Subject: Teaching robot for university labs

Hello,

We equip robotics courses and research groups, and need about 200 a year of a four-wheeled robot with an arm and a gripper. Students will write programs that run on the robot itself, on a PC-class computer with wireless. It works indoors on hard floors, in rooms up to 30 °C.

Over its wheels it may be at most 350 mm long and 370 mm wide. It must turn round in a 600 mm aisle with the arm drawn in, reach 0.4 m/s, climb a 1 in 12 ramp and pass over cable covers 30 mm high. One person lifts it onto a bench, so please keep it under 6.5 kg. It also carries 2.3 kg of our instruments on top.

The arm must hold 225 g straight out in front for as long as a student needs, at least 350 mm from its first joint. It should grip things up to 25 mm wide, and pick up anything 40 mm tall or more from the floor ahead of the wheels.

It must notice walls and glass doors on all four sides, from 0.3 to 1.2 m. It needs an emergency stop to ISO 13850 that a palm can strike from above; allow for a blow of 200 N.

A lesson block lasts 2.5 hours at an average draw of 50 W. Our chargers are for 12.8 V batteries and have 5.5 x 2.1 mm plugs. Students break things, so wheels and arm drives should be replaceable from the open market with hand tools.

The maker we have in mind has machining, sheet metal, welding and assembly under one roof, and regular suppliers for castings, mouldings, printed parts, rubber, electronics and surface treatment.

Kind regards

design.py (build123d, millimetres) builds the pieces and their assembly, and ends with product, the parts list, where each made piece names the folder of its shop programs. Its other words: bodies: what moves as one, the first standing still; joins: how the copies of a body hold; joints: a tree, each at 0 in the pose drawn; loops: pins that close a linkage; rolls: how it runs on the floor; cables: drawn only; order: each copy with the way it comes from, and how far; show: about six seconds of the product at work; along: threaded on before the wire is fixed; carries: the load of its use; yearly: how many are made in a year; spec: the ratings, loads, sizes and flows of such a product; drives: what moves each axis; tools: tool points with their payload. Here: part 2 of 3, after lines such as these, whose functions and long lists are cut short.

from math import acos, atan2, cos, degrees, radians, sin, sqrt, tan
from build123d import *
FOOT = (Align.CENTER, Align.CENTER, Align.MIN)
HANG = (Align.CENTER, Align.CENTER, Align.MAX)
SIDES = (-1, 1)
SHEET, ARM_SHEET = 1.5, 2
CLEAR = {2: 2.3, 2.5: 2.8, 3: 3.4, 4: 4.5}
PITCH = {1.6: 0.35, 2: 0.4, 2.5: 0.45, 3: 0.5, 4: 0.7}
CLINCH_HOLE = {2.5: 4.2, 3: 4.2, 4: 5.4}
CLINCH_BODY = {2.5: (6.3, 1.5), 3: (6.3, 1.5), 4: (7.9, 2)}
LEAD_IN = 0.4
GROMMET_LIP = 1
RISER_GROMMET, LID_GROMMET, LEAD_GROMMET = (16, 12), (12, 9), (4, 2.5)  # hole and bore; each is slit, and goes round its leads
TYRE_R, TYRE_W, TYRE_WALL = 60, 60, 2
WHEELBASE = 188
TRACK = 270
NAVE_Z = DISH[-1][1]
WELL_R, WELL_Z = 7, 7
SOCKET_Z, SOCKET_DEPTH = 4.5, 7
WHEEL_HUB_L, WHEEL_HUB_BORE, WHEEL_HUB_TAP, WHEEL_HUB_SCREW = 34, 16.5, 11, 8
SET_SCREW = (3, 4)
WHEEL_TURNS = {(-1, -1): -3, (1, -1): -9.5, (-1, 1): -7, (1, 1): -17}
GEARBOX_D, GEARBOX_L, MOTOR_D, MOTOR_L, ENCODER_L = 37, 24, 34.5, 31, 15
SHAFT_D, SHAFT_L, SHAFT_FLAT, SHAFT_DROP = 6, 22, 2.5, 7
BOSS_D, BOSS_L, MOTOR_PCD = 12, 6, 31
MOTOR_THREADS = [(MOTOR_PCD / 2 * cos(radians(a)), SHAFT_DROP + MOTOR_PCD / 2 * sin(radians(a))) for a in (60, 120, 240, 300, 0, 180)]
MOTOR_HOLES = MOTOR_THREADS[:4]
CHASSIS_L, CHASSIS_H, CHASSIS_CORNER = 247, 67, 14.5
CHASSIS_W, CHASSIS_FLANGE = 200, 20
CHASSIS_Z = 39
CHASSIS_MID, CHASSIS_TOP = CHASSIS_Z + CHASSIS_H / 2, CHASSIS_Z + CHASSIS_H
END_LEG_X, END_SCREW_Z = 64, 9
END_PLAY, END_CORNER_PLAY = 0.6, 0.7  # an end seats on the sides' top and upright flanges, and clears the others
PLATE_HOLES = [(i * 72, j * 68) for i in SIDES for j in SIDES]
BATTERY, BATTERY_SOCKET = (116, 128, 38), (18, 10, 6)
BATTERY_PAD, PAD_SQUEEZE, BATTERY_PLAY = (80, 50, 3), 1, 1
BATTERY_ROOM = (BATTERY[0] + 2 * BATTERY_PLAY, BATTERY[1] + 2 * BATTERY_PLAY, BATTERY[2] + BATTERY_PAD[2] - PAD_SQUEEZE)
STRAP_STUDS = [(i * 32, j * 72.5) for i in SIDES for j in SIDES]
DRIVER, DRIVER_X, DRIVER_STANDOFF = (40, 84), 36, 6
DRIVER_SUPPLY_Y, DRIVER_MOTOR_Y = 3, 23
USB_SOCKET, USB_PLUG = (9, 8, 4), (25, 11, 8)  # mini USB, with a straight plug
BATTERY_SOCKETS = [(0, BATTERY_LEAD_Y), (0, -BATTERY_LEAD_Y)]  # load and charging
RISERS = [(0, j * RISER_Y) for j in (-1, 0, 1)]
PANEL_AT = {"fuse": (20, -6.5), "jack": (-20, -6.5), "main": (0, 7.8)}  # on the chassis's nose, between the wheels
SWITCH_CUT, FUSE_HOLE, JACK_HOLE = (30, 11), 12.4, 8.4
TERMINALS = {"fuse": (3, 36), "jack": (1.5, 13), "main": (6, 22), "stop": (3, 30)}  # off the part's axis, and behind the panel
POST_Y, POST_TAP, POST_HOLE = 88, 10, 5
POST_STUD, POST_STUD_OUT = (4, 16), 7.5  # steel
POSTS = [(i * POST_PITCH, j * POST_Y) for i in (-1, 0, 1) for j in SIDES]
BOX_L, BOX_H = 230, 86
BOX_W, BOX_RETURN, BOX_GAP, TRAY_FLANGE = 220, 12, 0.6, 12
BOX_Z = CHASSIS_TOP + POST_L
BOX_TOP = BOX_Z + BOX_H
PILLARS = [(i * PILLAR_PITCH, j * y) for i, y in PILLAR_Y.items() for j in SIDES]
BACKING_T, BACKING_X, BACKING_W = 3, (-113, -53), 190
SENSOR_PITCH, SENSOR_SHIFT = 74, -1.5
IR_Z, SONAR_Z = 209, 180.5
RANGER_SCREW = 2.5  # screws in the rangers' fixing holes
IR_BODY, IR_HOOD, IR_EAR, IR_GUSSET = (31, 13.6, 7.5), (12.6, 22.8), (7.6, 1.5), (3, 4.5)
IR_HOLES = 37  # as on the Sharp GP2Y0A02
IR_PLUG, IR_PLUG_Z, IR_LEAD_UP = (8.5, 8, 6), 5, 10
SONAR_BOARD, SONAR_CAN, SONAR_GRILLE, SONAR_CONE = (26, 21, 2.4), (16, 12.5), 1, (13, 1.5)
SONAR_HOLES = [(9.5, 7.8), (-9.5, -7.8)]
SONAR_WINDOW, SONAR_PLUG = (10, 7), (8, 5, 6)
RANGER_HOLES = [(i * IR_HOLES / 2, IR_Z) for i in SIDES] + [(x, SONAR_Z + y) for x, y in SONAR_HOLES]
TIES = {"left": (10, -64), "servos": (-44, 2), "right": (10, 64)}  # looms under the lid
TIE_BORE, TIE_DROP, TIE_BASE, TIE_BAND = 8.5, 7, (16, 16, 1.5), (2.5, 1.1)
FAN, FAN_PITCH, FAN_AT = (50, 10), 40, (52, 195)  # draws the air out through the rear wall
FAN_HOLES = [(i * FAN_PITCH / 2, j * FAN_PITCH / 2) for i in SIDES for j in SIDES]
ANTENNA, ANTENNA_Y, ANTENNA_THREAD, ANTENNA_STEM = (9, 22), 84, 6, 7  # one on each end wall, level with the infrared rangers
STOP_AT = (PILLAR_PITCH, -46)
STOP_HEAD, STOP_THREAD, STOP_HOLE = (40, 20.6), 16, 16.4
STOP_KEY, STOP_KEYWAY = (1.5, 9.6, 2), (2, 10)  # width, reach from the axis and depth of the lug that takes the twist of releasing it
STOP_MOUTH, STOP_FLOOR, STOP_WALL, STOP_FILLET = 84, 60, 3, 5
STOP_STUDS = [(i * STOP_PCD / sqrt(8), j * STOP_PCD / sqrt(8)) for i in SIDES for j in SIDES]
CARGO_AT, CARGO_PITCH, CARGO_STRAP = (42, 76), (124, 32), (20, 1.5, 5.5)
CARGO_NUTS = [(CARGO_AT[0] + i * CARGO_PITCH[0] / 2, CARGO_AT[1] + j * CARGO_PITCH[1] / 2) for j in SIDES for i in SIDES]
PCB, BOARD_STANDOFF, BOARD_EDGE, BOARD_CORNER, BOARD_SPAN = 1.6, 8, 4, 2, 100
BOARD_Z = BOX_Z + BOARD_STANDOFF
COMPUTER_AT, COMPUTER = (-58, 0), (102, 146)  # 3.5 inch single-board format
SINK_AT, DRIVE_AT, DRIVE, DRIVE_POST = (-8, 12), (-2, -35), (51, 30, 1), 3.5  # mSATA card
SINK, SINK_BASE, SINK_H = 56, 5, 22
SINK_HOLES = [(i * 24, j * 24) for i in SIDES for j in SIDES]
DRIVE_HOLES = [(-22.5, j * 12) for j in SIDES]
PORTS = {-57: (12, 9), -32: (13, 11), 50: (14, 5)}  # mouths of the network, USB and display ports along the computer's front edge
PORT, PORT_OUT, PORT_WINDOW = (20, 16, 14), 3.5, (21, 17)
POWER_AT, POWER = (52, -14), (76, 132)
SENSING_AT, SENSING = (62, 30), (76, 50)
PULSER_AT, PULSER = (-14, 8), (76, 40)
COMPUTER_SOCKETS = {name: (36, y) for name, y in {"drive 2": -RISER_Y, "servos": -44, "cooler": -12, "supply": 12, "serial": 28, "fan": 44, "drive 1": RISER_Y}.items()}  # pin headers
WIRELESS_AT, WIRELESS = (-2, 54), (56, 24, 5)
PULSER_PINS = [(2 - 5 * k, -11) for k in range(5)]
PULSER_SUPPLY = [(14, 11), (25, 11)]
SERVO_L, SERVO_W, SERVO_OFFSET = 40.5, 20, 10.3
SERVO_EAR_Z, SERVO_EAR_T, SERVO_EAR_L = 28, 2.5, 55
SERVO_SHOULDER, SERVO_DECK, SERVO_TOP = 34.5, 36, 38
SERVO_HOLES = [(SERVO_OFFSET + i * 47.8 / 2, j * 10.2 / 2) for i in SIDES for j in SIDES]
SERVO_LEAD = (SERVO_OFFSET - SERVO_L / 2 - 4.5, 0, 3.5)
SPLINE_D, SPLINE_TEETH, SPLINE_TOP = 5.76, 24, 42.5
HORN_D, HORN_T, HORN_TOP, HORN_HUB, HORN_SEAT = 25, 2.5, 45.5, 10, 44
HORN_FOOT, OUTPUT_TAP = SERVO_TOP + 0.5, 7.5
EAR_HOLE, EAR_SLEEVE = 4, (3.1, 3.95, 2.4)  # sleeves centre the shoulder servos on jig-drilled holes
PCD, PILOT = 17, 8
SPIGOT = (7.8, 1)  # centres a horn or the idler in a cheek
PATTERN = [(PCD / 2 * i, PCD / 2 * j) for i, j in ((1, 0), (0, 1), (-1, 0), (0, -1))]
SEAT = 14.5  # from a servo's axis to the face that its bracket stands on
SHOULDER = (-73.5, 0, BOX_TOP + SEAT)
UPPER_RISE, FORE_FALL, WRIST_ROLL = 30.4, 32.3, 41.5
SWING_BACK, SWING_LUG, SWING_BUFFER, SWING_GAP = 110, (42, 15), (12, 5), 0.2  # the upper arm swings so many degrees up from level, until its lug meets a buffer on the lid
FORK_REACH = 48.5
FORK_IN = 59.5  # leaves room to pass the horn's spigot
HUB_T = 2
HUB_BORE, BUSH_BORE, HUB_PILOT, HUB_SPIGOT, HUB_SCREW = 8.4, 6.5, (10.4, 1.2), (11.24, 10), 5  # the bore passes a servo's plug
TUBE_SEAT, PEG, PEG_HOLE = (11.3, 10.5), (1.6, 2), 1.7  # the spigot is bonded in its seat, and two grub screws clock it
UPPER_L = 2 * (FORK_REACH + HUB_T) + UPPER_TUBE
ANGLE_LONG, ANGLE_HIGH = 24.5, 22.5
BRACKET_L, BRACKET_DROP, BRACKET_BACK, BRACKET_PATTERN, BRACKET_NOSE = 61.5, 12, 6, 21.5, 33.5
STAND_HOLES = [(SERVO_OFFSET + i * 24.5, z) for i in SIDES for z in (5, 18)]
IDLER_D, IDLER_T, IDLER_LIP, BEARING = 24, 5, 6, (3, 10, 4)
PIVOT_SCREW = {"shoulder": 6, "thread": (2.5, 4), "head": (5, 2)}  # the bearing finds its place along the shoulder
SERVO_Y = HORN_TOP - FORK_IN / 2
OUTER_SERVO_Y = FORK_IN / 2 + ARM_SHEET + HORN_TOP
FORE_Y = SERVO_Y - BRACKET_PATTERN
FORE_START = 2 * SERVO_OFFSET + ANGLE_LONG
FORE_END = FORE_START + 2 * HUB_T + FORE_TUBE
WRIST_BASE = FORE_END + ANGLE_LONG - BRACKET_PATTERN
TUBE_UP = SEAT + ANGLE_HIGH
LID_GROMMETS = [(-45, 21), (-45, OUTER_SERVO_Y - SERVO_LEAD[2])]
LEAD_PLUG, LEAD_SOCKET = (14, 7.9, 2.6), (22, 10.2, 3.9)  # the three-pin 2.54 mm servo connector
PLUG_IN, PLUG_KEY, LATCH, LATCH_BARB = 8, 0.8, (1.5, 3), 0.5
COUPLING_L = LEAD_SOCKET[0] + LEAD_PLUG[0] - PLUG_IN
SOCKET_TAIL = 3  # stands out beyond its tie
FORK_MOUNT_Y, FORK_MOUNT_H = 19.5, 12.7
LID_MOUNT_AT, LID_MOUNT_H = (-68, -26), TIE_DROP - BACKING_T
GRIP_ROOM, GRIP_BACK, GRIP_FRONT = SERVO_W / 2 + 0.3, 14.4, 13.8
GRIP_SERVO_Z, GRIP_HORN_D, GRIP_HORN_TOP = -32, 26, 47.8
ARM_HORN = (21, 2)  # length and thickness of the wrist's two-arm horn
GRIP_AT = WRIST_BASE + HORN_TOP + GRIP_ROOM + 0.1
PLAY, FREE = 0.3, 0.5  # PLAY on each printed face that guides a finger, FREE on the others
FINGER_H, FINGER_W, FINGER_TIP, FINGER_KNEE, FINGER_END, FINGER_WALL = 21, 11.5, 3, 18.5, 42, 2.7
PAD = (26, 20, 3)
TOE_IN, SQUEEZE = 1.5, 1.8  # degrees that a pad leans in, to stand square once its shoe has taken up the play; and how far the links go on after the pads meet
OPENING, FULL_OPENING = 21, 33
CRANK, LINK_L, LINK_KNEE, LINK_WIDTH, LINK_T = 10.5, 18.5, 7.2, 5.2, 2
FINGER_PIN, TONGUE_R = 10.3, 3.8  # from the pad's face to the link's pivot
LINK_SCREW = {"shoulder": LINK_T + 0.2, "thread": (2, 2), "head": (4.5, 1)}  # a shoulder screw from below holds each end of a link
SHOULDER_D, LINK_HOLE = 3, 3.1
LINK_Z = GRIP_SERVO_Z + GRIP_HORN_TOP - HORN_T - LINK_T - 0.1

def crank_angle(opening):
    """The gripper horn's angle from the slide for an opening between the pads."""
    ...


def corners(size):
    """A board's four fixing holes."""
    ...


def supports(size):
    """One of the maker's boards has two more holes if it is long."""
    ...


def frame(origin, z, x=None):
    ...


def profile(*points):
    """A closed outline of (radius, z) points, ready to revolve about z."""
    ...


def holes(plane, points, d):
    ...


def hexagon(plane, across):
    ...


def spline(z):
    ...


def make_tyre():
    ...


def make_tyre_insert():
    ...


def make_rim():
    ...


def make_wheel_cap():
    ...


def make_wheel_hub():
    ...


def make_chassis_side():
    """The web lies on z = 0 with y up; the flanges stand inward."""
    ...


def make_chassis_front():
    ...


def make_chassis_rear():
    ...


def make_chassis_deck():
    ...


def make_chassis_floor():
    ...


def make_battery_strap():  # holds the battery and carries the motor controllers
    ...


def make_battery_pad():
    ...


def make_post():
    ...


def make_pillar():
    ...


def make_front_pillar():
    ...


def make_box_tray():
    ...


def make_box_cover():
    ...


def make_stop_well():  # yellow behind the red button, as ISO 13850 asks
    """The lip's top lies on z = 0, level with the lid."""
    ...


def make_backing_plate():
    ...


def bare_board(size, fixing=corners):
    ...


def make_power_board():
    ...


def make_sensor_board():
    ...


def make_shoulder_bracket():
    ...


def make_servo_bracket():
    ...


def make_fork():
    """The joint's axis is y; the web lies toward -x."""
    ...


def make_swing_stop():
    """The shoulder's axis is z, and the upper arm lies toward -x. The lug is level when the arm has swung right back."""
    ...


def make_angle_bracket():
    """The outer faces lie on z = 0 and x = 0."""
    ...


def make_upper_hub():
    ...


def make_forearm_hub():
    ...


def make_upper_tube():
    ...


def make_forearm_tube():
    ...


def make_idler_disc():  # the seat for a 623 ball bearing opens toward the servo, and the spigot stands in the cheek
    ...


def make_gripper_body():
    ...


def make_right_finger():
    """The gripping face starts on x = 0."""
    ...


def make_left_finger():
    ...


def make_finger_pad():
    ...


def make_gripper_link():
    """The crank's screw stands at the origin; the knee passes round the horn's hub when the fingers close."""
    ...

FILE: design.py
# Bought units


def make_servo_case():
    lead_end = SERVO_OFFSET - SERVO_L / 2
    with BuildPart() as case:
        with BuildSketch():
            with Locations((SERVO_OFFSET, 0)):
                RectangleRounded(SERVO_L, SERVO_W, 1.5)
        extrude(amount=SERVO_SHOULDER)
        chamfer(edges().group_by(Axis.Z)[0], 1)
        for z in (3, 24):  # seams of the three case parts
            with BuildSketch(Plane.XY.offset(z)):
                with Locations((SERVO_OFFSET, 0)):
                    Rectangle(SERVO_L + 1, SERVO_W + 1)
                    RectangleRounded(SERVO_L - 0.4, SERVO_W - 0.4, 1.3, mode=Mode.SUBTRACT)
            extrude(amount=0.3, mode=Mode.SUBTRACT)
        with BuildSketch(Plane.XY.offset(SERVO_SHOULDER)):
            with Locations((7, 0)):
                RectangleRounded(32, 18, 2)
            with Locations((18, 0)):
                Circle(7.5)
        extrude(amount=SERVO_DECK - SERVO_SHOULDER)
        with Locations((15.5, 0, SERVO_DECK)):
            Box(12, 16, 0.6, align=FOOT)
        with Locations((0, 0, SERVO_DECK)):
            Cylinder(7, 1.2, align=FOOT)
            Cylinder(5.5, SERVO_TOP - SERVO_DECK, align=FOOT)
        with BuildSketch(Plane.XY.offset(SERVO_EAR_Z)):
            with Locations((SERVO_OFFSET, 0)):
                RectangleRounded(SERVO_EAR_L, SERVO_W - 1, 1.5)
            for x, y in SERVO_HOLES:
                with Locations((x, y)):
                    Circle(EAR_HOLE / 2, mode=Mode.SUBTRACT)
                with Locations((x + (3 if x > 0 else -3), y)):
                    Rectangle(6, 2.4, mode=Mode.SUBTRACT)
        extrude(amount=SERVO_EAR_T)
        with BuildSketch(Plane.XZ):  # ribs on the ears
            with Locations((SERVO_OFFSET, SERVO_EAR_Z + SERVO_EAR_T)):
                Trapezoid(SERVO_EAR_L - 3, 1.8, 18, align=(Align.CENTER, Align.MIN))
        extrude(amount=0.7, both=True)
        with Locations(SERVO_LEAD):  # strain relief
            Box(lead_end + 0.5 - SERVO_LEAD[0], 4.5, 3, align=(Align.MIN, Align.CENTER, Align.CENTER))
        with Locations((0, 0, SERVO_TOP)):
            Cylinder(3.03, 8, align=HANG, mode=Mode.SUBTRACT)
    return case.part


def make_servo_output():
    with BuildPart() as output:
        with Locations((0, 0, SERVO_TOP + 0.2)):
            Cylinder(3, 8.1, align=HANG)
        extrude(spline(SERVO_TOP + 0.2), SPLINE_TOP - SERVO_TOP - 0.2)
        with Locations((0, 0, SPLINE_TOP)):
            Cylinder(2.5 / 2, OUTPUT_TAP, align=HANG, mode=Mode.SUBTRACT)
    return output.part


def horn_hub(top):
    return profile((2.8 / 2, HORN_FOOT), (HORN_HUB / 2, HORN_FOOT), (HORN_HUB / 2, top), (2.75, top), (2.75, top - HORN_TOP + HORN_SEAT), (2.8 / 2, top - HORN_TOP + HORN_SEAT))


def make_round_horn():
    with BuildPart() as horn:
        with BuildSketch(Plane.XY.offset(HORN_TOP)):
            Circle(HORN_D / 2)
            Circle(HORN_HUB / 2 - 1, mode=Mode.SUBTRACT)
            with Locations(*PATTERN):
                Circle(2 / 2, mode=Mode.SUBTRACT)
            with PolarLocations(PCD / 2, 4, start_angle=45):
                Circle(CLEAR[2] / 2, mode=Mode.SUBTRACT)
        extrude(amount=-HORN_T)
        revolve(horn_hub(HORN_TOP), Axis.Z)
        spigot, top = SPIGOT[0] / 2, HORN_TOP + SPIGOT[1]
        revolve(profile((2.75, HORN_TOP), (spigot, HORN_TOP), (spigot, top - 0.3), (spigot - 0.3, top), (2.75, top)), Axis.Z)
        extrude(spline(HORN_FOOT), SPLINE_TOP - HORN_FOOT, mode=Mode.SUBTRACT)
    return horn.part


def make_wrist_horn():
    with BuildPart() as horn:
        with BuildSketch(Plane.XY.offset(HORN_TOP)):
            SlotOverall(ARM_HORN[0], HORN_HUB - 2)
            Circle(HORN_HUB / 2 - 1.5, mode=Mode.SUBTRACT)
            with Locations(*PATTERN[::2]):
                Circle(2 / 2, mode=Mode.SUBTRACT)
        extrude(amount=-ARM_HORN[1])
        revolve(horn_hub(HORN_TOP), Axis.Z)
        extrude(spline(HORN_FOOT), SPLINE_TOP - HORN_FOOT, mode=Mode.SUBTRACT)
    return horn.part


def make_gripper_horn():
    with BuildPart() as horn:
        with BuildSketch(Plane.XY.offset(GRIP_HORN_TOP)):
            Circle(GRIP_HORN_D / 2)
            Circle(HORN_HUB / 2 - 1, mode=Mode.SUBTRACT)
            with GridLocations(2 * CRANK, 0, 2, 1):
                Circle(2 / 2, mode=Mode.SUBTRACT)
        extrude(amount=-HORN_T)
        revolve(horn_hub(GRIP_HORN_TOP), Axis.Z)
        extrude(spline(HORN_FOOT), SPLINE_TOP - HORN_FOOT, mode=Mode.SUBTRACT)
    return horn.part


def make_gearmotor():
    """The face lies on z = 0 and the shaft stands at the origin."""
    tail = -GEARBOX_L - MOTOR_L
    with BuildPart() as motor:
        with Locations((0, SHAFT_DROP, 0)):
            Cylinder(GEARBOX_D / 2, GEARBOX_L, align=HANG)
            Cylinder(MOTOR_D / 2, -tail, align=HANG)
        with Locations((0, SHAFT_DROP, tail)):
            Cylinder(MOTOR_D / 2 + 0.4, ENCODER_L, align=HANG)
        fillet(edges().group_by(Axis.Z)[0], 2)
        with Locations((0, SHAFT_DROP + MOTOR_D / 2, tail - ENCODER_L / 2)):  # sockets for power and encoder
            Box(12, 10, 11)
        Cylinder(BOSS_D / 2, BOSS_L, align=FOOT)
        with Locations((0, 0, BOSS_L)):
            Cylinder(SHAFT_D / 2 + 0.02, 14, align=HANG, mode=Mode.SUBTRACT)
        extrude(holes(Plane.XY, MOTOR_THREADS, 3), -5.5, mode=Mode.SUBTRACT)
    return motor.part


def make_gearmotor_shaft():
    with BuildPart() as shaft:
        with Locations((0, 0, SHAFT_L)):
            Cylinder(SHAFT_D / 2 - 0.01, SHAFT_L + 13.9 - BOSS_L, align=HANG)
        chamfer(edges().group_by(Axis.Z)[-1], LEAD_IN)
        with Locations((0, SHAFT_FLAT, SHAFT_L)):
            Box(SHAFT_D, 1, SHAFT_L - BOSS_L - 1, align=(Align.CENTER, Align.MIN, Align.MAX), mode=Mode.SUBTRACT)
    return shaft.part


def make_battery():
    with BuildPart() as battery:
        Box(*BATTERY, align=FOOT)
        fillet(edges(), 4)
        with Locations((0, 0, BATTERY[2])), Locations(*BATTERY_SOCKETS):
            Box(*BATTERY_SOCKET, align=FOOT)
    return battery.part


def make_motor_controller():
    """The motor sockets face +x, the supply's screw terminal -x, and the USB socket -y."""
    with BuildPart() as board:
        add(bare_board(DRIVER))
        with Locations((0, 0, PCB)):
            with Locations((DRIVER[0] / 2 - 4, 0)), GridLocations(0, 2 * DRIVER_MOTOR_Y, 1, 2):
                Box(8, 20, 9, align=FOOT)
            with Locations((4 - DRIVER[0] / 2, DRIVER_SUPPLY_Y)):
                Box(8, 11, 9, align=FOOT)
            with Locations((0, -DRIVER[1] / 2)):
                Box(*USB_SOCKET, rotation=(0, 0, 90), align=(Align.MIN, Align.CENTER, Align.MIN))
            with GridLocations(0, 24, 1, 2):
                Box(16, 16, 2.5, align=FOOT)
                with GridLocations(0, 3.6, 1, 5):
                    Box(16, 1.2, 10, align=FOOT)
            with Locations((-14, 0)), GridLocations(0, 36, 1, 2):
                Cylinder(4, 11, align=FOOT)
    return board.part


def make_usb_plug():  # it stands out along x from its socket's mouth
    with BuildPart() as plug:
        Box(*USB_PLUG, align=(Align.MIN, Align.CENTER, Align.CENTER))
        chamfer(faces().sort_by(Axis.X)[-1].edges(), 2)
    return plug.part


def make_computer():
    with BuildPart() as board:
        add(bare_board(COMPUTER))
        extrude(holes(Plane((*SINK_AT, 0)), SINK_HOLES, CLEAR[3]), PCB, mode=Mode.SUBTRACT)
        with Locations((0, 0, PCB)):
            with Locations(*COMPUTER_SOCKETS.values()):
                Box(8, 12, 9, align=FOOT)
            for y, mouth in PORTS.items():
                with Locations((-COMPUTER[0] / 2 - PORT_OUT, y, PORT[2] / 2)):
                    Box(*PORT, align=(Align.MIN, Align.CENTER, Align.CENTER))
                    Box(9, *mouth, align=(Align.MIN, Align.CENTER, Align.CENTER), mode=Mode.SUBTRACT)
            with Locations(WIRELESS_AT):  # memory and wireless card
                Box(*WIRELESS, align=FOOT)
            with Locations(DRIVE_AT):  # socket and tapped posts for the drive
                with Locations((DRIVE[0] / 2 + 2.5, 0)):
                    Box(5, DRIVE[1], 5, align=FOOT)
                with Locations(*DRIVE_HOLES):
                    Cylinder(2, DRIVE_POST, align=FOOT)
                    Cylinder(2 / 2, DRIVE_POST, align=FOOT, mode=Mode.SUBTRACT)
    return board.part


def make_fan():
    across, thick = FAN
    with BuildPart() as fan:
        with BuildSketch():
            RectangleRounded(across, across, 3)
            Circle(across / 2 - 1, mode=Mode.SUBTRACT)
            with Locations(*FAN_HOLES):
                Circle(CLEAR[3] / 2, mode=Mode.SUBTRACT)
        extrude(amount=thick)
        with PolarLocations(0, 2, angular_range=180):
            Box(across - 1, 2.5, 1.2, align=FOOT)
        Cylinder(11, thick - 0.5, align=FOOT)
        with Locations((0, 0, thick / 2 + 0.5)), PolarLocations(16, 7):
            Box(13, 9, 0.8, rotation=(35, 0, 0))
    return fan.part


def make_computer_sink():
    with BuildPart() as sink:
        Box(SINK, SINK, SINK_BASE, align=FOOT)
        with GridLocations(0, 5.4, 1, 11):
            Box(SINK, 1.4, SINK_H, align=FOOT)
        extrude(holes(Plane.XY, SINK_HOLES, 3), SINK_BASE - 0.5, mode=Mode.SUBTRACT)
        with Locations((0, 0, SINK_H)):
            add(make_fan())
    return sink.part


def make_computer_drive():
    with BuildPart() as drive:
        Box(*DRIVE, align=FOOT)
        with Locations((3, 0, DRIVE[2])), GridLocations(19, 14, 2, 2):
            Box(16, 12, 1.2, align=FOOT)
        extrude(holes(Plane.XY, DRIVE_HOLES, 2.6), DRIVE[2], mode=Mode.SUBTRACT)
    return drive.part


def make_servo_controller():
    with BuildPart() as board:
        add(bare_board(PULSER))
        with Locations((0, 0, PCB)):
            with Locations(*PULSER_PINS):
                Box(3, 8, 14, align=FOOT)
            with Locations(*PULSER_SUPPLY):
                Box(9, 9, 10, align=FOOT)
            with Locations((-PULSER[0] / 2, 0)):
                Box(*USB_SOCKET, align=(Align.MIN, Align.CENTER, Align.MIN))
            with Locations((-10, 6)):
                Box(10, 10, 1.4, align=FOOT)
            with Locations((20, -8)), GridLocations(10, 0, 2, 1):
                Cylinder(4, 12, align=FOOT)
    return board.part


def make_infrared_ranger():
    """Its back lies on z = 0, with y up."""
    lens = 10.5
    gap = IR_BODY[0] - 2 * lens
    with BuildPart() as dome:
        Sphere(13, rotation=(90, 0, 0))
        Box(lens - 2.4, 9, 14, align=FOOT, mode=Mode.INTERSECT)
    with BuildPart() as ranger:
        Box(*IR_BODY, align=FOOT)
        Box(IR_BODY[0], *IR_HOOD, align=FOOT)
        with Locations((0, IR_BODY[1] / 2, IR_PLUG_Z)):
            Box(gap + 0.6, 2 * 2.3, IR_HOOD[1], align=FOOT, mode=Mode.SUBTRACT)
        with Locations((0, 0, IR_HOOD[1])):
            Box(gap + 0.6, IR_BODY[1], 3, align=HANG, mode=Mode.SUBTRACT)
            with Locations((0, -IR_HOOD[0] / 2)):  # ledge between the lenses
                Box(gap + 0.6, 2 * 2.3, 6, align=HANG, mode=Mode.SUBTRACT)
            with GridLocations(lens + gap, 0, 2, 1):
                Box(lens - 2.4, 9, 2.5, align=HANG, mode=Mode.SUBTRACT)
        with Locations((0, 0, IR_HOOD[1] - 13.3)), GridLocations(lens + gap, 0, 2, 1):  # lenses
            add(dome.part)
        with BuildSketch():
            SlotCenterToCenter(IR_HOLES, IR_EAR[0])
            with GridLocations(IR_HOLES, 0, 2, 1):
                Circle(3.2 / 2, mode=Mode.SUBTRACT)
        extrude(amount=IR_EAR[1])
        with BuildSketch(Plane.XZ):  # gussets at the ears' roots
            Polygon(*[(i * (IR_BODY[0] / 2 + x), z) for i in SIDES for x, z in ((IR_GUSSET[0], IR_EAR[1]), (0, IR_GUSSET[1]))[::-i]], align=None)
        extrude(amount=IR_EAR[0] / 2, both=True)
        extrude(holes(Plane.XY.offset(IR_EAR[1]), [(i * IR_HOLES / 2, 0) for i in SIDES], 5.2), IR_GUSSET[1], mode=Mode.SUBTRACT)
    return ranger.part


def make_infrared_plug():
    with BuildPart() as plug:
        with Locations((0, IR_BODY[1] / 2 - 2.3, IR_PLUG_Z)):
            Box(*IR_PLUG, align=(Align.CENTER, Align.MIN, Align.MIN))
    return plug.part


def make_ultrasonic_board():
    with BuildPart() as board:
        Box(*SONAR_BOARD, align=FOOT)
        Box(*SONAR_PLUG, align=HANG)
        extrude(holes(Plane.XY, SONAR_HOLES, 3.1), SONAR_BOARD[2], mode=Mode.SUBTRACT)
    return board.part


def make_ultrasonic_transducer():
    r, top = SONAR_CAN[0] / 2, SONAR_BOARD[2] + SONAR_CAN[1]
    with BuildPart() as can:
        with Locations((0, 0, top)):
            Cylinder(r, SONAR_CAN[1], align=HANG)
        chamfer(edges().group_by(Axis.Z)[-1], 0.5)
        with BuildSketch(Plane.XY.offset(top)):  # grille
            for ring in (6.2, 4.2, 2.2):
                Circle(ring)
                Circle(ring - 1.1, mode=Mode.SUBTRACT)
            with PolarLocations(0, 3, start_angle=15, angular_range=180):
                Rectangle(2 * r, 0.8, mode=Mode.SUBTRACT)
        extrude(amount=-SONAR_GRILLE, mode=Mode.SUBTRACT)
        with Locations((0, 0, top - SONAR_GRILLE)):
            Cylinder(SONAR_CONE[0] / 2, SONAR_CONE[1] + 0.5, align=HANG, mode=Mode.SUBTRACT)
    return can.part


def make_ultrasonic_cone():
    """The bright cone behind the transducer's grille."""
    r, top = SONAR_CONE[0] / 2 - 0.2, SONAR_BOARD[2] + SONAR_CAN[1] - SONAR_GRILLE - 0.5
    foot = top - SONAR_CONE[1]
    with BuildPart() as cone:
        revolve(profile((0, foot), (2, foot), (r, top - 0.3), (r, top), (1.8, foot + 0.4), (0, foot + 0.4)), Axis.Z)
    return cone.part


def make_rocker_switch():
    (length, width), (offset, depth) = SWITCH_CUT, TERMINALS["main"]
    half = length / 2 - 0.1
    with BuildPart() as switch:
        Box(length + 3, width + 3, 2, align=FOOT)
        Box(2 * half, width - 0.2, depth - 8, align=HANG)
        with BuildSketch(Plane.XZ):
            Polygon((2 - half, 2), (half - 2, 2), (half - 2, 7), (0, 3.6), (2 - half, 3), align=None)
        extrude(amount=width / 2 - 1, both=True)
        with BuildSketch(Plane.XZ):  # snap wings
            Polygon((-half, -6), (half, -6), (half + 0.5, -SHEET), (-half - 0.5, -SHEET), align=None)
        extrude(amount=2.5, both=True)
        with GridLocations(2 * offset, 0, 2, 1):
            Box(0.8, 6.3, depth, align=HANG)
    return switch.part


def make_stop_button():
    (head, high), barrel, (offset, depth) = STOP_HEAD, STOP_THREAD / 2, TERMINALS["stop"]
    with BuildPart() as button:
        with BuildSketch(Plane.XZ):
            with BuildLine():
                Polyline((0, high), (0, 6 - depth), (barrel - 0.8, 6 - depth), (barrel - 0.8, -10), (barrel, -10), (barrel, 0), (11, 0), (11, 4), (7, 4), (7, 10), (head / 2, 10), (head / 2, high - 4))
                RadiusArc((head / 2, high - 4), (0, high), -1.3 * head)
            make_face()
        revolve(axis=Axis.Z)
        Box(*STOP_KEY, align=(Align.CENTER, Align.MIN, Align.MAX))
        with GridLocations(2 * offset, 0, 2, 1):
            Box(0.5, 2.8, depth, align=HANG)
    return button.part


def make_antenna():
    r, stem = ANTENNA[0] / 2, ANTENNA_THREAD / 2
    with BuildPart() as antenna:
        revolve(profile((0, ANTENNA[1]), (r - 0.5, ANTENNA[1]), (r, 0), (stem, 0), (stem, -ANTENNA_STEM), (0, -ANTENNA_STEM)), Axis.Z)
        fillet(edges().group_by(Axis.Z)[-1], 2)
    return antenna.part


def make_fuse_holder():
    offset, depth = TERMINALS["fuse"]
    with BuildPart() as holder:
        revolve(profile((0, 9), (5.5, 9), (6, 2.5), (7.5, 2.5), (7.5, 0), (6, 0), (6, -10), (5, -10), (5, 5 - depth), (0, 5 - depth)), Axis.Z)
        with GridLocations(2 * offset, 0, 2, 1):
            Box(0.8, 6.3, depth, align=HANG)
    return holder.part


def make_charging_socket():
    with BuildPart() as jack:
        revolve(profile((0, 1), (1, 1), (1, -7), (2.8, -7), (2.8, 2), (5, 2), (5, 0), (4, 0), (4, -8), (3.25, -8), (3.25, -13), (0, -13)), Axis.Z)
    return jack.part


def make_grommet(hole, inside):
    bore, neck, lip = inside / 2, hole / 2, hole / 2 + GROMMET_LIP
    with BuildPart() as grommet:
        revolve(profile((bore, GROMMET_LIP), (neck, GROMMET_LIP), (lip, 0.3), (lip, 0), (neck, 0), (neck, -SHEET), (lip - 0.5, -SHEET), (neck - 0.3, -SHEET - 1.5), (bore, -SHEET - 1.5)), Axis.Z)
    return grommet.part


def make_cargo_strap():  # drawn empty, folded flat between its two screws
    width, thick, folded = CARGO_STRAP
    with BuildPart() as strap:
        with BuildSketch():
            SlotCenterToCenter(CARGO_PITCH[0], width)
            with GridLocations(CARGO_PITCH[0], 0, 2, 1):
                Circle(CLEAR[4] / 2, mode=Mode.SUBTRACT)
        extrude(amount=thick)
        Box(CARGO_PITCH[0] - 24, width, folded, align=FOOT)
    return strap.part


def make_cable_bush():  # slit, to go round the leads and line a tube hub's bore
    bore, outside, collar, seat, top = BUSH_BORE / 2, HUB_BORE / 2, HUB_PILOT[0] / 2 - 0.1, -HUB_PILOT[1], HUB_T + HUB_SPIGOT[1]
    with BuildPart() as bush:
        revolve(profile((bore, seat - 0.8), (collar, seat - 0.8), (collar, seat), (outside, seat), (outside, top), (outside + 0.4, top), (outside - 0.2, top + 1.5), (bore, top + 1.5)), Axis.Z)
    return bush.part


def make_tie_mount():  # hangs from z = 0 with its tie drawn round a loom along x
    with BuildPart() as mount:
        Box(*TIE_BASE, align=HANG)
        Box(6, 6, TIE_DROP - TIE_BORE / 2, align=HANG)
        with BuildSketch(Plane.YZ):
            with Locations((0, -TIE_DROP)):
                Circle(TIE_BORE / 2 + TIE_BAND[1])
                Circle(TIE_BORE / 2, mode=Mode.SUBTRACT)
        extrude(amount=TIE_BAND[0] / 2, both=True)
    return mount.part


def make_socket_mount(sockets, high):  # stands on z = 0 with its tie drawn round so many sockets, which lie along x
    (band, thick), width, depth = TIE_BAND, sockets * LEAD_SOCKET[1], LEAD_SOCKET[2]
    with BuildPart() as mount:
        Box(*TIE_BASE, align=FOOT)
        Box(6, 5, high - depth / 2, align=FOOT)
        with BuildSketch(Plane.YZ):
            with Locations((0, high)):
                RectangleRounded(width + 2 * thick, depth + 2 * thick, thick)
                Rectangle(width, depth, mode=Mode.SUBTRACT)
        extrude(amount=band / 2, both=True)
    return mount.part


def plug_section(play):
    """A servo plug's keyed section, at the floor of its socket."""
    with BuildSketch(Plane.YZ.offset(PLUG_IN - LEAD_SOCKET[0])) as sketch:
        Rectangle(LEAD_PLUG[1] + 2 * play, LEAD_PLUG[2] + 2 * play)
        chamfer(vertices().group_by(Axis.Y)[0], PLUG_KEY)
    return sketch.sketch


def make_lead_plug():  # drawn in its socket's coordinates
    with BuildPart() as plug:
        extrude(plug_section(0), LEAD_PLUG[0], dir=(-1, 0, 0))
    return plug.part


def make_lead_socket():  # its lead leaves at the origin, along x, and its latch hooks behind the plug
    mouth, top, play = -LEAD_SOCKET[0], LEAD_SOCKET[2] / 2, 0.05
    back, arm, barb = -COUPLING_L - play, LEAD_PLUG[2] / 2 + play, LEAD_PLUG[2] / 2 - LATCH_BARB
    with BuildPart() as shroud:
        Box(*LEAD_SOCKET, align=(Align.MAX, Align.CENTER, Align.CENTER))
        extrude(plug_section(play), PLUG_IN, dir=(-1, 0, 0), mode=Mode.SUBTRACT)
        with BuildSketch(Plane.XZ):
            Polygon((mouth, arm), (mouth, top), (back - LATCH[0], top), (back - LATCH[0], arm), (back, barb), (back, arm), align=None)
        extrude(amount=LATCH[1] / 2, both=True)
    return shroud.part


# Standard parts


def shank(d, length):
    return [(0, -length), (0.38 * d, -length), (d / 2, 0.12 * d - length), (d / 2, 0)]


def make_pan_screw(d, length):
    head, high = {2: (4, 1.6), 2.9: (5.6, 2.4), 3: (5.6, 2.4)}[d]
    with BuildPart() as screw:
        revolve(profile(*shank(d, length), (head / 2, 0), (head / 2, high), (0, high)), Axis.Z)
        fillet(edges().group_by(Axis.Z)[-1], high / 2)
        with Locations((0, 0, high)), PolarLocations(0, 2, angular_range=180):
            Box(0.55 * head, 0.13 * head, 0.55 * high, align=HANG, mode=Mode.SUBTRACT)
    return screw.part


def make_button_screw(d, length):
    head, high, key = {2.5: (4.7, 1.4, 1.5), 3: (5.7, 1.65, 2), 4: (7.6, 2.2, 2.5)}[d]
    with BuildPart() as screw:
        with BuildSketch(Plane.XZ):
            with BuildLine():
                Polyline((0.22 * head, high), (0, high), *shank(d, length), (head / 2, 0), (head / 2, 0.15 * high))
                RadiusArc((head / 2, 0.15 * high), (0.22 * head, high), -0.55 * head)
            make_face()
        revolve(axis=Axis.Z)
        extrude(hexagon(Plane.XY.offset(high), key), -0.6 * high, mode=Mode.SUBTRACT)
    return screw.part


def make_shoulder_screw(shoulder, thread, head):
    """The shoulder seats on z = 0."""
    (d, length), (across, high), r = thread, head, SHOULDER_D / 2 - 0.01
    with BuildPart() as screw:
        revolve(profile(*shank(d, length), (r, 0), (r, shoulder), (across / 2, shoulder), (across / 2, shoulder + high), (0, shoulder + high)), Axis.Z)
        chamfer(edges().group_by(Axis.Z)[-1], 0.2)
        extrude(hexagon(Plane.XY.offset(shoulder + high), 1.5), -1.2, mode=Mode.SUBTRACT)
    return screw.part


def make_set_screw(d, length):
    with BuildPart() as screw:
        revolve(profile(*shank(d, length), (0, 0)), Axis.Z)
        extrude(hexagon(Plane.XY, d / 2), -0.39 * length, mode=Mode.SUBTRACT)
    return screw.part


def make_nut(d, across, high):
    corner, edge = across / sqrt(3) + 0.01, 0.06 * across
    with BuildPart() as nut:
        extrude(hexagon(Plane.XY, across), high)
        revolve(profile((d / 2, 0), (across / 2 - 0.01, 0), (corner, edge), (corner, high - edge), (across / 2 - 0.01, high), (d / 2, high)), Axis.Z, mode=Mode.INTERSECT)
    return nut.part


def make_ring(bore, outside, high):
    with BuildPart() as ring:
        Cylinder(outside / 2, high, align=FOOT)
        if bore:
            Cylinder(bore / 2, high, align=FOOT, mode=Mode.SUBTRACT)
    return ring.part


def make_bearing_outer():
    _, outside, width = BEARING
    with BuildPart() as ring:
        revolve(profile((outside / 2, 0), (outside / 2, width), (4.1, width), (4.1, width - 0.3), (2.65, width - 0.3), (2.65, 0.3), (4.1, 0.3), (4.1, 0)), Axis.Z)
    return ring.part


def make_clinch_nut(d):
    body, high = CLINCH_BODY[d]
    with BuildPart() as nut:
        revolve(profile((d / 2, -0.9), (CLINCH_HOLE[d] / 2, -0.9), (CLINCH_HOLE[d] / 2, 0), (body / 2, 0), (body / 2, high), (d / 2, high)), Axis.Z)
    return nut.part


# Where everything stands

UP, DOWN = (0, 0, 1), (0, 0, -1)
OVER = Rot(180, 0, 0)
AXLES = list(WHEEL_TURNS)
MOTORS = [frame((i * WHEELBASE / 2, j * (CHASSIS_W / 2 - SHEET), TYRE_R), (0, j, 0), (-j, 0, 0)) for i, j in AXLES]
WHEELS = [frame((i * WHEELBASE / 2, j * TRACK / 2, TYRE_R), (0, j, 0), (-j, 0, 0)) * Rot(0, 0, WHEEL_TURNS[i, j]) for i, j in AXLES]
WHEEL_HUBS = [wheel * Pos(0, 0, SOCKET_Z - WHEEL_HUB_L) for wheel in WHEELS]
ENDS = [Pos(0, 0, CHASSIS_MID) * Rot(0, 0, turn) for turn in (180, 0)]
END_SCREWS = [(j * POST_Y, k * END_SCREW_Z) for j in SIDES for k in SIDES]
END_INSIDE = CHASSIS_L / 2 - 2 * SHEET
PLATE_FACES = {-1: CHASSIS_Z + END_PLAY, 1: CHASSIS_TOP}  # the outer faces of floor and deck
FLOOR_Z = CHASSIS_Z + END_PLAY + SHEET
STRAP_Z = FLOOR_Z + BATTERY_ROOM[2]
DRIVERS = [Pos(i * DRIVER_X, 0, STRAP_Z + DRIVER_STANDOFF) * Rot(0, 0, 90 - 90 * i) for i in SIDES]
DRIVER_HOLES = [(i * DRIVER_X + x, y) for i in SIDES for x, y in corners(DRIVER)]
SENSING_PLACE = frame((*SENSING_AT, BOX_TOP - BOARD_STANDOFF), DOWN, (1, 0, 0))
PULSER_PLACE = frame((*PULSER_AT, BOX_TOP - BOARD_STANDOFF), DOWN, (0, 1, 0))
COMPUTER_PLACE, POWER_PLACE = Pos(*COMPUTER_AT, BOARD_Z), Pos(*POWER_AT, BOARD_Z)
FLOOR_FIXINGS = [place * Pos(point) for place, points in ((COMPUTER_PLACE, corners(COMPUTER)), (POWER_PLACE, supports(POWER))) for point in points]
LID_FIXINGS = [place * Pos(point) for place, points in ((SENSING_PLACE, supports(SENSING)), (PULSER_PLACE, corners(PULSER))) for point in points]
FLOOR_STANDOFFS, LID_STANDOFFS = ([tuple(place.position)[:2] for place in places] for places in (FLOOR_FIXINGS, LID_FIXINGS))
DRIVER_PLUGS = [place * Pos(0, -DRIVER[1] / 2, PCB + USB_SOCKET[2] / 2) * Rot(0, 0, -90) for place in DRIVERS]
PULSER_PLUG = PULSER_PLACE * Pos(-PULSER[0] / 2, 0, PCB + USB_SOCKET[2] / 2) * Rot(0, 0, 180)
EXHAUST = frame((BOX_L / 2 - SHEET, *FAN_AT), (-1, 0, 0), (0, 1, 0))
ANTENNAS = [frame((i * BOX_L / 2, ANTENNA_Y, IR_Z), (i, 0, 0), (0, i, 0)) for i in SIDES]
CARD = Pos(*COMPUTER_AT, BOARD_Z + PCB) * Pos(*DRIVE_AT, DRIVE_POST)
WALLS = [frame((SENSOR_SHIFT + k * SENSOR_PITCH, j * BOX_W / 2, 0), (0, j, 0), (-j, 0, 0)) for j in SIDES for k in (-1, 0, 1)] + [frame((i * BOX_L / 2, 0, 0), (i, 0, 0), (0, i, 0)) for i in SIDES]
INFRARED = [wall * Pos(0, IR_Z) for wall in WALLS]
SONARS = [wall * Pos(0, SONAR_Z) for wall in WALLS]
STOP_WELL = Pos(*STOP_AT, BOX_TOP)
PANEL = {name: ENDS[0] * frame((CHASSIS_L / 2 - SHEET, y, z), (1, 0, 0), (0, 1, 0)) for name, (y, z) in PANEL_AT.items()} | {"stop": STOP_WELL * Pos(0, 0, -STOP_HEAD[1])}

UPPER = Location(SHOULDER, (0, UPPER_RISE, 0))
ELBOW = tuple((UPPER * Pos(-UPPER_L, 0, 0)).position)
FORE = Location(ELBOW, (0, -FORE_FALL, 0))
GRIP = FORE * frame((-GRIP_AT, FORE_Y, 0), (0, -sin(radians(WRIST_ROLL)), cos(radians(WRIST_ROLL))), (0, cos(radians(WRIST_ROLL)), sin(radians(WRIST_ROLL))))
FORKS = [UPPER, UPPER * Pos(-UPPER_L, 0, 0) * Rot(0, 180, 0)]
UPPER_HUBS = [fork * frame((-FORK_REACH, 0, 0), (-1, 0, 0), UP) for fork in FORKS]
FORE_HUBS = [FORE * frame((-FORE_START, FORE_Y, TUBE_UP), (-1, 0, 0), UP), FORE * frame((-FORE_END, FORE_Y, TUBE_UP), (1, 0, 0), UP)]
ANGLES = [FORE * Pos(-FORE_START, FORE_Y, SEAT), FORE * Pos(-FORE_END, FORE_Y, SEAT) * Rot(0, 0, 180)]
SHOULDER_SERVOS = [Pos(SHOULDER) * frame((0, y, 0), (0, -1, 0), (-1, 0, 0)) for y in (SERVO_Y, OUTER_SERVO_Y)]
ELBOW_SERVO = FORE * frame((0, SERVO_Y, 0), (0, -1, 0), (-1, 0, 0))
WRIST_SERVO = FORE * frame((-WRIST_BASE, FORE_Y, 0), (-1, 0, 0), (0, 1, 0))
GRIP_SERVO = GRIP * frame((0, 0, GRIP_SERVO_Z), UP, (-1, 0, 0))
BRACKETED = [*SHOULDER_SERVOS, ELBOW_SERVO, WRIST_SERVO]
LID_HOLES = [tuple((servo * Pos(x, SEAT, z)).position)[:2] for servo in SHOULDER_SERVOS for x, z in STAND_HOLES]
HORNS = [UPPER * frame((0, SERVO_Y, 0), (0, -1, 0), (1, 0, 0)), UPPER * frame((0, OUTER_SERVO_Y, 0), (0, -1, 0), (1, 0, 1)), FORKS[1] * frame((0, SERVO_Y, 0), (0, -1, 0), (1, 0, 0))]
WRIST_HORN = GRIP * frame((0, WRIST_BASE - GRIP_AT, 0), (0, 1, 0), (1, 0, 0))
CRANK_ANGLE = crank_angle(OPENING)
GRIP_HORN = GRIP * Pos(0, 0, GRIP_SERVO_Z) * Rot(0, 0, CRANK_ANGLE)
CRANK_PIN = Vector(CRANK, 0).rotate(Axis.Z, CRANK_ANGLE)
LINKS = [GRIP * Rot(0, 0, turn) * Pos(CRANK_PIN.X, CRANK_PIN.Y, LINK_Z) * Rot(0, 0, -degrees(atan2(CRANK_PIN.Y, OPENING / 2 + FINGER_PIN - CRANK_PIN.X))) for turn in (0, 180)]
IDLER = FORKS[1] * frame((0, FORK_IN / 2 - IDLER_T, 0), (0, 1, 0), (1, 0, 0))
FORK_MOUNT = UPPER * frame((FORK_REACH - ARM_SHEET - UPPER_L, FORK_MOUNT_Y, 0), (-1, 0, 0), (0, 1, 0))
LID_MOUNT = frame((*LID_MOUNT_AT, BOX_TOP - SHEET - BACKING_T), DOWN, (0, -1, 0))

COUPLINGS = [FORK_MOUNT * Pos(SOCKET_TAIL, i * LEAD_SOCKET[1] / 2, FORK_MOUNT_H) for i in (1, -1)] + [LID_MOUNT * Pos(SOCKET_TAIL, 0, LID_MOUNT_H)]  # wrist, gripper, elbow
PIVOT_NUT = ELBOW_SERVO * Pos(0, 0, -BRACKET_BACK) * OVER
PADS = [GRIP * Pos(i * (OPENING / 2 + PAD[2]), GRIP_FRONT + PLAY) * Rot(0, 0, i * TOE_IN) * frame((-i * PAD[2], FINGER_END - GRIP_FRONT - PLAY - PAD[0] / 2, 0), (i, 0, 0), (0, 1, 0)) for i in (1, -1)]

if __name__ == "__main__":
    tyre, insert, rim, cap, wheel_hub = make_tyre(), make_tyre_insert(), make_rim(), make_wheel_cap(), make_wheel_hub()
    motor, shaft, side, post, tie_mount = make_gearmotor(), make_gearmotor_shaft(), make_chassis_side(), make_post(), make_tie_mount()
    rear_pillar, front_pillar, controller, usb_plug, antenna = make_pillar(), make_front_pillar(), make_motor_controller(), make_usb_plug(), make_antenna()
    riser_grommet, lid_grommet, lead_grommet = make_grommet(*RISER_GROMMET), make_grommet(*LID_GROMMET), make_grommet(*LEAD_GROMMET)
    bush, sleeve, clinch25, post_stud = make_cable_bush(), make_ring(*EAR_SLEEVE), make_clinch_nut(RANGER_SCREW), make_set_screw(*POST_STUD)
    infrared, infrared_plug, sonar, transducer, cone = make_infrared_ranger(), make_infrared_plug(), make_ultrasonic_board(), make_ultrasonic_transducer(), make_ultrasonic_cone()
    servo, output, horn, stand, bracket = make_servo_case(), make_servo_output(), make_round_horn(), make_shoulder_bracket(), make_servo_bracket()
    fork, angle, upper_hub, forearm_hub, link, pad = make_fork(), make_angle_bracket(), make_upper_hub(), make_forearm_hub(), make_gripper_link(), make_finger_pad()
    pan = {size: make_pan_screw(*size) for size in ((2, 4), (2, 5), (2, 6), (2, 8), (2.9, 9.5), (3, 5), (3, 10))}
    button = {size: make_button_screw(*size) for size in ((2.5, 5), (2.5, 6), (2.5, 8), (2.5, 10), (3, 6), (3, 8), (4, 8), (4, 12))}
    nut2, nut3, clinch3, clinch4 = make_nut(2, 4, 1.6), make_nut(3, 5.5, 2.4), make_clinch_nut(3), make_clinch_nut(4)
    set_screw, cross_screw, washer = make_set_screw(*SET_SCREW), make_set_screw(*PEG), make_ring(4.3, 9, 0.8)
    stud, fan_stud, short_standoff, standoff = make_ring(0, 3, 8), make_ring(0, 3, 16), make_ring(3, 4.2, DRIVER_STANDOFF), make_ring(3, 4.2, BOARD_STANDOFF)
    link_screw, antenna_nut = make_shoulder_screw(**LINK_SCREW), make_nut(ANTENNA_THREAD, 10, 3)
    lead_socket, lead_plug = make_lead_socket(), make_lead_plug()

    assembly = Compound(children=[
        *[frame((0, j * CHASSIS_W / 2, CHASSIS_MID), (0, -j, 0), (j, 0, 0)) * side for j in SIDES],  # Chassis side
        ENDS[0] * make_chassis_front(),  # Chassis front-1
        ENDS[1] * make_chassis_rear(),  # Chassis rear-1
        *[Pos(x, y, CHASSIS_TOP - SHEET * (2 if x else 1)) * OVER * clinch4 for x, y in POSTS],  # Post nut
        *[place * frame((END_INSIDE, y, z), (-1, 0, 0)) * clinch3 for place in ENDS for y, z in END_SCREWS],  # Corner nut
        *[place * frame((CHASSIS_L / 2, y, z), (1, 0, 0)) * button[3, 6] for place in ENDS for y, z in END_SCREWS],  # Corner screw
        *[frame((x, y, z - 2 * k * SHEET), (0, 0, -k)) * clinch3 for k, z in PLATE_FACES.items() for x, y in PLATE_HOLES],  # Plate nut
        *[frame((x, y, z), (0, 0, k)) * button[3, 6] for k, z in PLATE_FACES.items() for x, y in PLATE_HOLES],  # Plate screw
        Pos(0, 0, FLOOR_Z - SHEET) * make_chassis_floor(),  # Chassis floor-1
        Pos(0, 0, CHASSIS_TOP - SHEET) * make_chassis_deck(),  # Chassis deck-1
        Pos(0, 0, FLOOR_Z) * make_battery(),  # Battery-1
        Pos(0, 0, FLOOR_Z) * make_battery_strap(),  # Battery strap-1
        Pos(0, 0, STRAP_Z - BATTERY_PAD[2]) * make_battery_pad(),  # Battery pad-1
        *[Pos(x, y, FLOOR_Z - SHEET) * stud for x, y in STRAP_STUDS],  # Strap stud
        *[Pos(x, y, FLOOR_Z + SHEET) * nut3 for x, y in STRAP_STUDS],  # Strap nut
        *[Pos(x, y, STRAP_Z) * short_standoff for x, y in DRIVER_HOLES],  # Controller standoff
        *[place * controller for place in DRIVERS],  # Motor controller
        *[place * usb_plug for place in DRIVER_PLUGS],  # Motor controller plug
        *[Pos(x, y, STRAP_Z + DRIVER_STANDOFF + PCB) * pan[3, 5] for x, y in DRIVER_HOLES],  # Controller screw
        *[place * motor for place in MOTORS],  # Gearmotor
        *[place * Rot(0, 0, WHEEL_TURNS[axle]) * shaft for place, axle in zip(MOTORS, AXLES)],  # Gearmotor shaft
        *[place * Pos(x, y, SHEET) * button[3, 6] for place in MOTORS for x, y in MOTOR_HOLES],  # Motor screw
        *[place * wheel_hub for place in WHEEL_HUBS],  # Wheel hub
        *[place * frame((0, SHAFT_FLAT + SET_SCREW[1], WHEEL_HUB_SCREW), (0, 1, 0)) * set_screw for place in WHEEL_HUBS],  # Hub set screw
        *[place * rim for place in WHEELS],  # Rim
        *[place * insert for place in WHEELS],  # Tyre insert
        *[place * tyre for place in WHEELS],  # Tyre
        *[place * Pos(0, 0, WELL_Z) * washer for place in WHEELS],  # Wheel washer
        *[place * Pos(0, 0, WELL_Z + 0.8) * button[4, 12] for place in WHEELS],  # Wheel screw
        *[place * Pos(0, 0, NAVE_Z) * cap for place in WHEELS],  # Wheel cap
        *[Pos(x, y, CHASSIS_TOP) * post for x, y in POSTS],  # Post
        *[Pos(x, y, CHASSIS_TOP - POST_STUD_OUT) * OVER * post_stud for x, y in POSTS],  # Post stud
        *[place * Pos(x, y) * riser_grommet for place in (Pos(0, 0, CHASSIS_TOP), Pos(0, 0, BOX_Z) * Rot(0, 180, 0)) for x, y in RISERS],  # Riser grommet

        Pos(0, 0, BOX_Z) * make_box_tray(),  # Box tray-1
        Pos(0, 0, BOX_Z) * make_box_cover(),  # Box cover-1
        *[Pos(x, y, BOX_TOP) * lid_grommet for x, y in LID_GROMMETS],  # Lid grommet
        *[Pos(x, y, BOX_TOP - SHEET) * Rot(0, 0, 90) * tie_mount for x, y in TIES.values()],  # Tie mount
        *[wall * Pos(x, z, -SHEET) * OVER * clinch25 for wall in WALLS for x, z in RANGER_HOLES],  # Ranger nut
        *[Pos(x, y, BOX_Z + SHEET) * button[4, 8] for x, y in POSTS],  # Post screw
        *[Pos(x, y, BOX_Z + SHEET) * front_pillar for x, y in PILLARS[:2]],  # Front pillar
        *[Pos(x, y, BOX_Z + SHEET) * rear_pillar for x, y in PILLARS[2:]],  # Pillar
        *[Pos(x, y, BOX_Z) * OVER * button[4, 8] for x, y in PILLARS],  # Pillar screw
        *[Pos(x, y, BOX_TOP) * button[4, 12] for x, y in PILLARS[:2]],  # Front cover screw
        *[Pos(x, y, BOX_TOP) * button[4, 8] for x, y in PILLARS[2:]],  # Cover screw
        *[Pos(x, y, BOX_TOP - SHEET) * OVER * clinch4 for x, y in CARGO_NUTS],  # Cargo nut
        Pos(CARGO_AT[0], CARGO_NUTS[0][1], BOX_TOP) * make_cargo_strap(),  # Cargo strap-1
        *[Pos(x, y, BOX_TOP + CARGO_STRAP[1]) * button[4, 8] for x, y in CARGO_NUTS[:2]],  # Cargo screw
        Pos(0, 0, BOX_TOP - SHEET - BACKING_T) * make_backing_plate(),  # Backing plate-1
        *[place * Pos(0, 0, -BOARD_STANDOFF) * standoff for place in FLOOR_FIXINGS + LID_FIXINGS],  # Board standoff
        *[place * Pos(0, 0, PCB) * pan[3, 5] for place in FLOOR_FIXINGS + LID_FIXINGS],  # Board screw
        COMPUTER_PLACE * make_computer(),  # Computer-1
        COMPUTER_PLACE * Pos(*SINK_AT, PCB) * make_computer_sink(),  # Computer heat sink-1
        *[COMPUTER_PLACE * Pos(*SINK_AT) * Pos(x, y) * OVER * pan[3, 5] for x, y in SINK_HOLES],  # Heat sink screw
        CARD * make_computer_drive(),  # Computer drive-1
        *[CARD * Pos(x, y, DRIVE[2]) * pan[2, 4] for x, y in DRIVE_HOLES],  # Drive screw
        POWER_PLACE * make_power_board(),  # Power board-1
        SENSING_PLACE * make_sensor_board(),  # Sensor board-1
        PULSER_PLACE * make_servo_controller(),  # Servo controller-1
        PULSER_PLUG * usb_plug,  # Servo controller plug-1
        EXHAUST * make_fan(),  # Fan-1
        *[EXHAUST * Pos(x, y, -SHEET) * fan_stud for x, y in FAN_HOLES],  # Fan stud
        *[EXHAUST * Pos(x, y, FAN[1]) * nut3 for x, y in FAN_HOLES],  # Fan nut
        *[place * antenna for place in ANTENNAS],  # Antenna
        *[place * Pos(0, 0, -SHEET) * OVER * antenna_nut for place in ANTENNAS],  # Antenna nut
        PANEL["main"] * make_rocker_switch(),  # Main switch-1
        STOP_WELL * make_stop_well(),  # Stop well-1
        *[STOP_WELL * Pos(x, y) * OVER * stud for x, y in STOP_STUDS],  # Well stud
        *[STOP_WELL * Pos(x, y, -SHEET - STOP_WALL) * OVER * nut3 for x, y in STOP_STUDS],  # Well nut
        PANEL["stop"] * make_stop_button(),  # Stop switch-1
        PANEL["stop"] * Pos(0, 0, -STOP_WALL) * OVER * make_nut(STOP_THREAD, 19, 3),  # Stop switch nut-1
        PANEL["fuse"] * make_fuse_holder(),  # Fuse holder-1
        PANEL["fuse"] * Pos(0, 0, -SHEET) * OVER * make_nut(12, 15, 3),  # Fuse holder nut-1
        PANEL["jack"] * make_charging_socket(),  # Charging socket-1
        PANEL["jack"] * Pos(0, 0, -SHEET) * OVER * make_nut(8, 13, 4),  # Socket nut-1
        *[place * Pos(0, IR_LEAD_UP) * lead_grommet for place in INFRARED],  # Lead grommet
        *[place * infrared for place in INFRARED],  # Infrared ranger
        *[place * infrared_plug for place in INFRARED],  # Infrared plug
        *[place * Pos(i * IR_HOLES / 2, 0, IR_EAR[1]) * button[RANGER_SCREW, 5] for place in INFRARED for i in SIDES],  # Infrared screw
        *[place * sonar for place in SONARS],  # Ultrasonic board
        *[place * transducer for place in SONARS],  # Ultrasonic transducer
        *[place * cone for place in SONARS],  # Ultrasonic cone
        *[place * Pos(x, y, SONAR_BOARD[2]) * button[RANGER_SCREW, 6] for place in SONARS for x, y in SONAR_HOLES],  # Ultrasonic screw

        *[place * stand for place in SHOULDER_SERVOS],  # Shoulder bracket
        *[Pos(x, y, BOX_TOP + SHEET) * clinch3 for x, y in LID_HOLES],  # Shoulder nut
        *[Pos(x, y, BOX_TOP - SHEET - BACKING_T) * OVER * button[3, 8] for x, y in LID_HOLES],  # Shoulder screw
        *[place * servo for place in BRACKETED[:3]],  # Strong servo
        *[place * output for place in HORNS],  # Strong servo output
        *[place * servo for place in (WRIST_SERVO, GRIP_SERVO)],  # Light servo
        *[place * output for place in (WRIST_HORN, GRIP_HORN)],  # Light servo output
        *[place * Pos(x, y, SERVO_EAR_Z + SERVO_EAR_T) * pan[3, 10] for place in BRACKETED for x, y in SERVO_HOLES],  # Servo screw
        *[place * Pos(x, y, SERVO_EAR_Z - SHEET) * OVER * nut3 for place in BRACKETED for x, y in SERVO_HOLES],  # Servo nut
        *[place * Pos(x, y, SERVO_EAR_Z) * sleeve for place in SHOULDER_SERVOS for x, y in SERVO_HOLES],  # Servo sleeve
        *[place * horn for place in HORNS],  # Round horn
        *[place * Pos(0, 0, HORN_SEAT) * button[2.5, 6] for place in HORNS],  # Horn screw
        *[place * fork for place in FORKS],  # Fork
        *[HORNS[2] * Pos(x, y, HORN_TOP + ARM_SHEET) * pan[2, 4] for x, y in PATTERN],  # Cheek screw
        HORNS[0] * Pos(0, 0, HORN_TOP + ARM_SHEET) * make_swing_stop(),  # Swing stop-1
        *[HORNS[0] * Pos(x, y, HORN_TOP + 2 * ARM_SHEET) * pan[2, 6] for x, y in PATTERN],  # Swing screw
        Pos(SHOULDER[0] + SWING_LUG[0] - SWING_BUFFER[0] / 2, -FORK_IN / 2 - 1.5 * ARM_SHEET, BOX_TOP) * make_ring(0, *SWING_BUFFER),  # Swing buffer-1
        *[UPPER * frame((x, FORK_IN / 2 + ARM_SHEET + HORN_T, z), (0, 1, 0)) * pan[2, 8] for x, z in PATTERN],  # Outer horn screw
        *[UPPER * frame((x, FORK_IN / 2, z), (0, -1, 0)) * nut2 for x, z in PATTERN],  # Outer horn nut
        *[place * upper_hub for place in UPPER_HUBS],  # Upper hub
        *[place * Pos(x, y, -ARM_SHEET) * OVER * pan[2, 4] for place in UPPER_HUBS for x, y in PATTERN],  # Web screw
        *[place * bush for place in UPPER_HUBS + FORE_HUBS],  # Cable bush
        UPPER_HUBS[0] * Pos(0, 0, HUB_T) * make_upper_tube(),  # Upper tube-1
        *[place * frame((i * (HUB_BORE / 2 + PEG[1]), 0, HUB_T + HUB_SCREW), (i, 0, 0)) * cross_screw for place in UPPER_HUBS + FORE_HUBS for i in SIDES],  # Cross screw
        FORK_MOUNT * make_socket_mount(2, FORK_MOUNT_H),  # Fork socket mount-1
        LID_MOUNT * make_socket_mount(1, LID_MOUNT_H),  # Lid socket mount-1
        *[place * lead_socket for place in COUPLINGS],  # Lead socket
        *[place * lead_plug for place in COUPLINGS],  # Lead plug
        IDLER * make_idler_disc(),  # Idler disc-1
        IDLER * make_bearing_outer(),  # Idler bearing outer-1
        IDLER * make_ring(BEARING[0], 5.2, BEARING[2]),  # Idler bearing inner-1
        *[IDLER * Pos(x, y, IDLER_T + ARM_SHEET) * pan[2, 5] for x, y in PATTERN],  # Idler screw
        PIVOT_NUT * Pos(0, 0, CLINCH_BODY[2.5][1]) * make_shoulder_screw(**PIVOT_SCREW),  # Pivot screw-1
        PIVOT_NUT * clinch25,  # Pivot nut-1
        *[place * bracket for place in BRACKETED[2:]],  # Servo bracket
        *[place * angle for place in ANGLES],  # Angle bracket
        *[place * Pos(ANGLE_LONG + x, y, ARM_SHEET) * pan[2, 6] for place in ANGLES for x, y in PATTERN],  # Angle screw
        *[place * Pos(ANGLE_LONG + x, y, -SHEET) * OVER * nut2 for place in ANGLES for x, y in PATTERN],  # Angle nut
        *[place * forearm_hub for place in FORE_HUBS],  # Forearm hub
        *[place * Pos(x, y, HUB_T) * pan[2, 8] for place in FORE_HUBS for x, y in PATTERN],  # Flange screw
        FORE_HUBS[0] * Pos(0, 0, HUB_T) * make_forearm_tube(),  # Forearm tube-1

        GRIP * make_gripper_body(),  # Gripper body-1
        WRIST_HORN * make_wrist_horn(),  # Wrist horn-1
        WRIST_HORN * Pos(0, 0, HORN_SEAT) * button[2.5, 8],  # Wrist horn screw-1
        *[GRIP * frame((x, -GRIP_BACK, 0), (0, -1, 0)) * pan[2, 4] for x, _ in PATTERN[::2]],  # Wrist screw
        *[GRIP_SERVO * Pos(x, y, SERVO_EAR_Z) * OVER * pan[2.9, 9.5] for x, y in SERVO_HOLES[:2]],  # Gripper servo screw
        GRIP_HORN * make_gripper_horn(),  # Gripper horn-1
        GRIP_HORN * Pos(0, 0, GRIP_HORN_TOP - HORN_TOP + HORN_SEAT) * button[2.5, 10],  # Gripper horn screw-1
        *[place * Pos(0, 0, LINK_T + 0.1) * OVER * link_screw for place in LINKS],  # Crank pin
        *[place * link for place in LINKS],  # Gripper link
        *[place * Pos(LINK_L, 0, 0) * OVER * link_screw for place in LINKS],  # Finger screw
        GRIP * Pos(OPENING / 2 + PAD[2], 0, 0) * make_right_finger(),  # Right finger-1
        GRIP * Pos(-OPENING / 2 - PAD[2], 0, 0) * make_left_finger(),  # Left finger-1
        *[place * pad for place in PADS],  # Finger pad
    ])


def made(name, material, finish, **more):
    return {name: {"folder": name.lower().replace(" ", "_"), "material": material, "finish": finish, **more}}


def tapped(d, points, start, end):
    return [{"male": False, "d": d, "pitch": PITCH[d], "from": [x, y, start], "to": [x, y, end]} for x, y in points]


def threaded(d, pitch, length):
    return [{"male": True, "d": d, "pitch": pitch, "from": [0, 0, 0], "to": [0, 0, -length]}]


def panel_nut(d):
    return {"bought": f"panel nut M{d} x 1", "material": "PA6", "finish": "black plastic", "grams": 0.4, "threads": [{"male": False, "d": d, "pitch": 1, "from": [0, 0, 0], "to": [0, 0, 3]}]}


def copies(name, first, last=None):
    return [f"{name}-{k}" for k in range(first, (last or first) + 1)]


def spot(place, *point):
    return [round(v, 3) for v in (place * Pos(*point)).position]


def aim(place, *way):
    return [round(v, 5) for v in ((place * Pos(*way)).position - place.position).normalized()]


def put(names, way=UP, travel=20, **more):
    return {"put": [names] if isinstance(names, str) else names, "from": list(way), "travel": travel, **more}


def first(name):
    return {"put": [name]}


def group(name, *steps):
    return {"group": name, "steps": list(steps)}
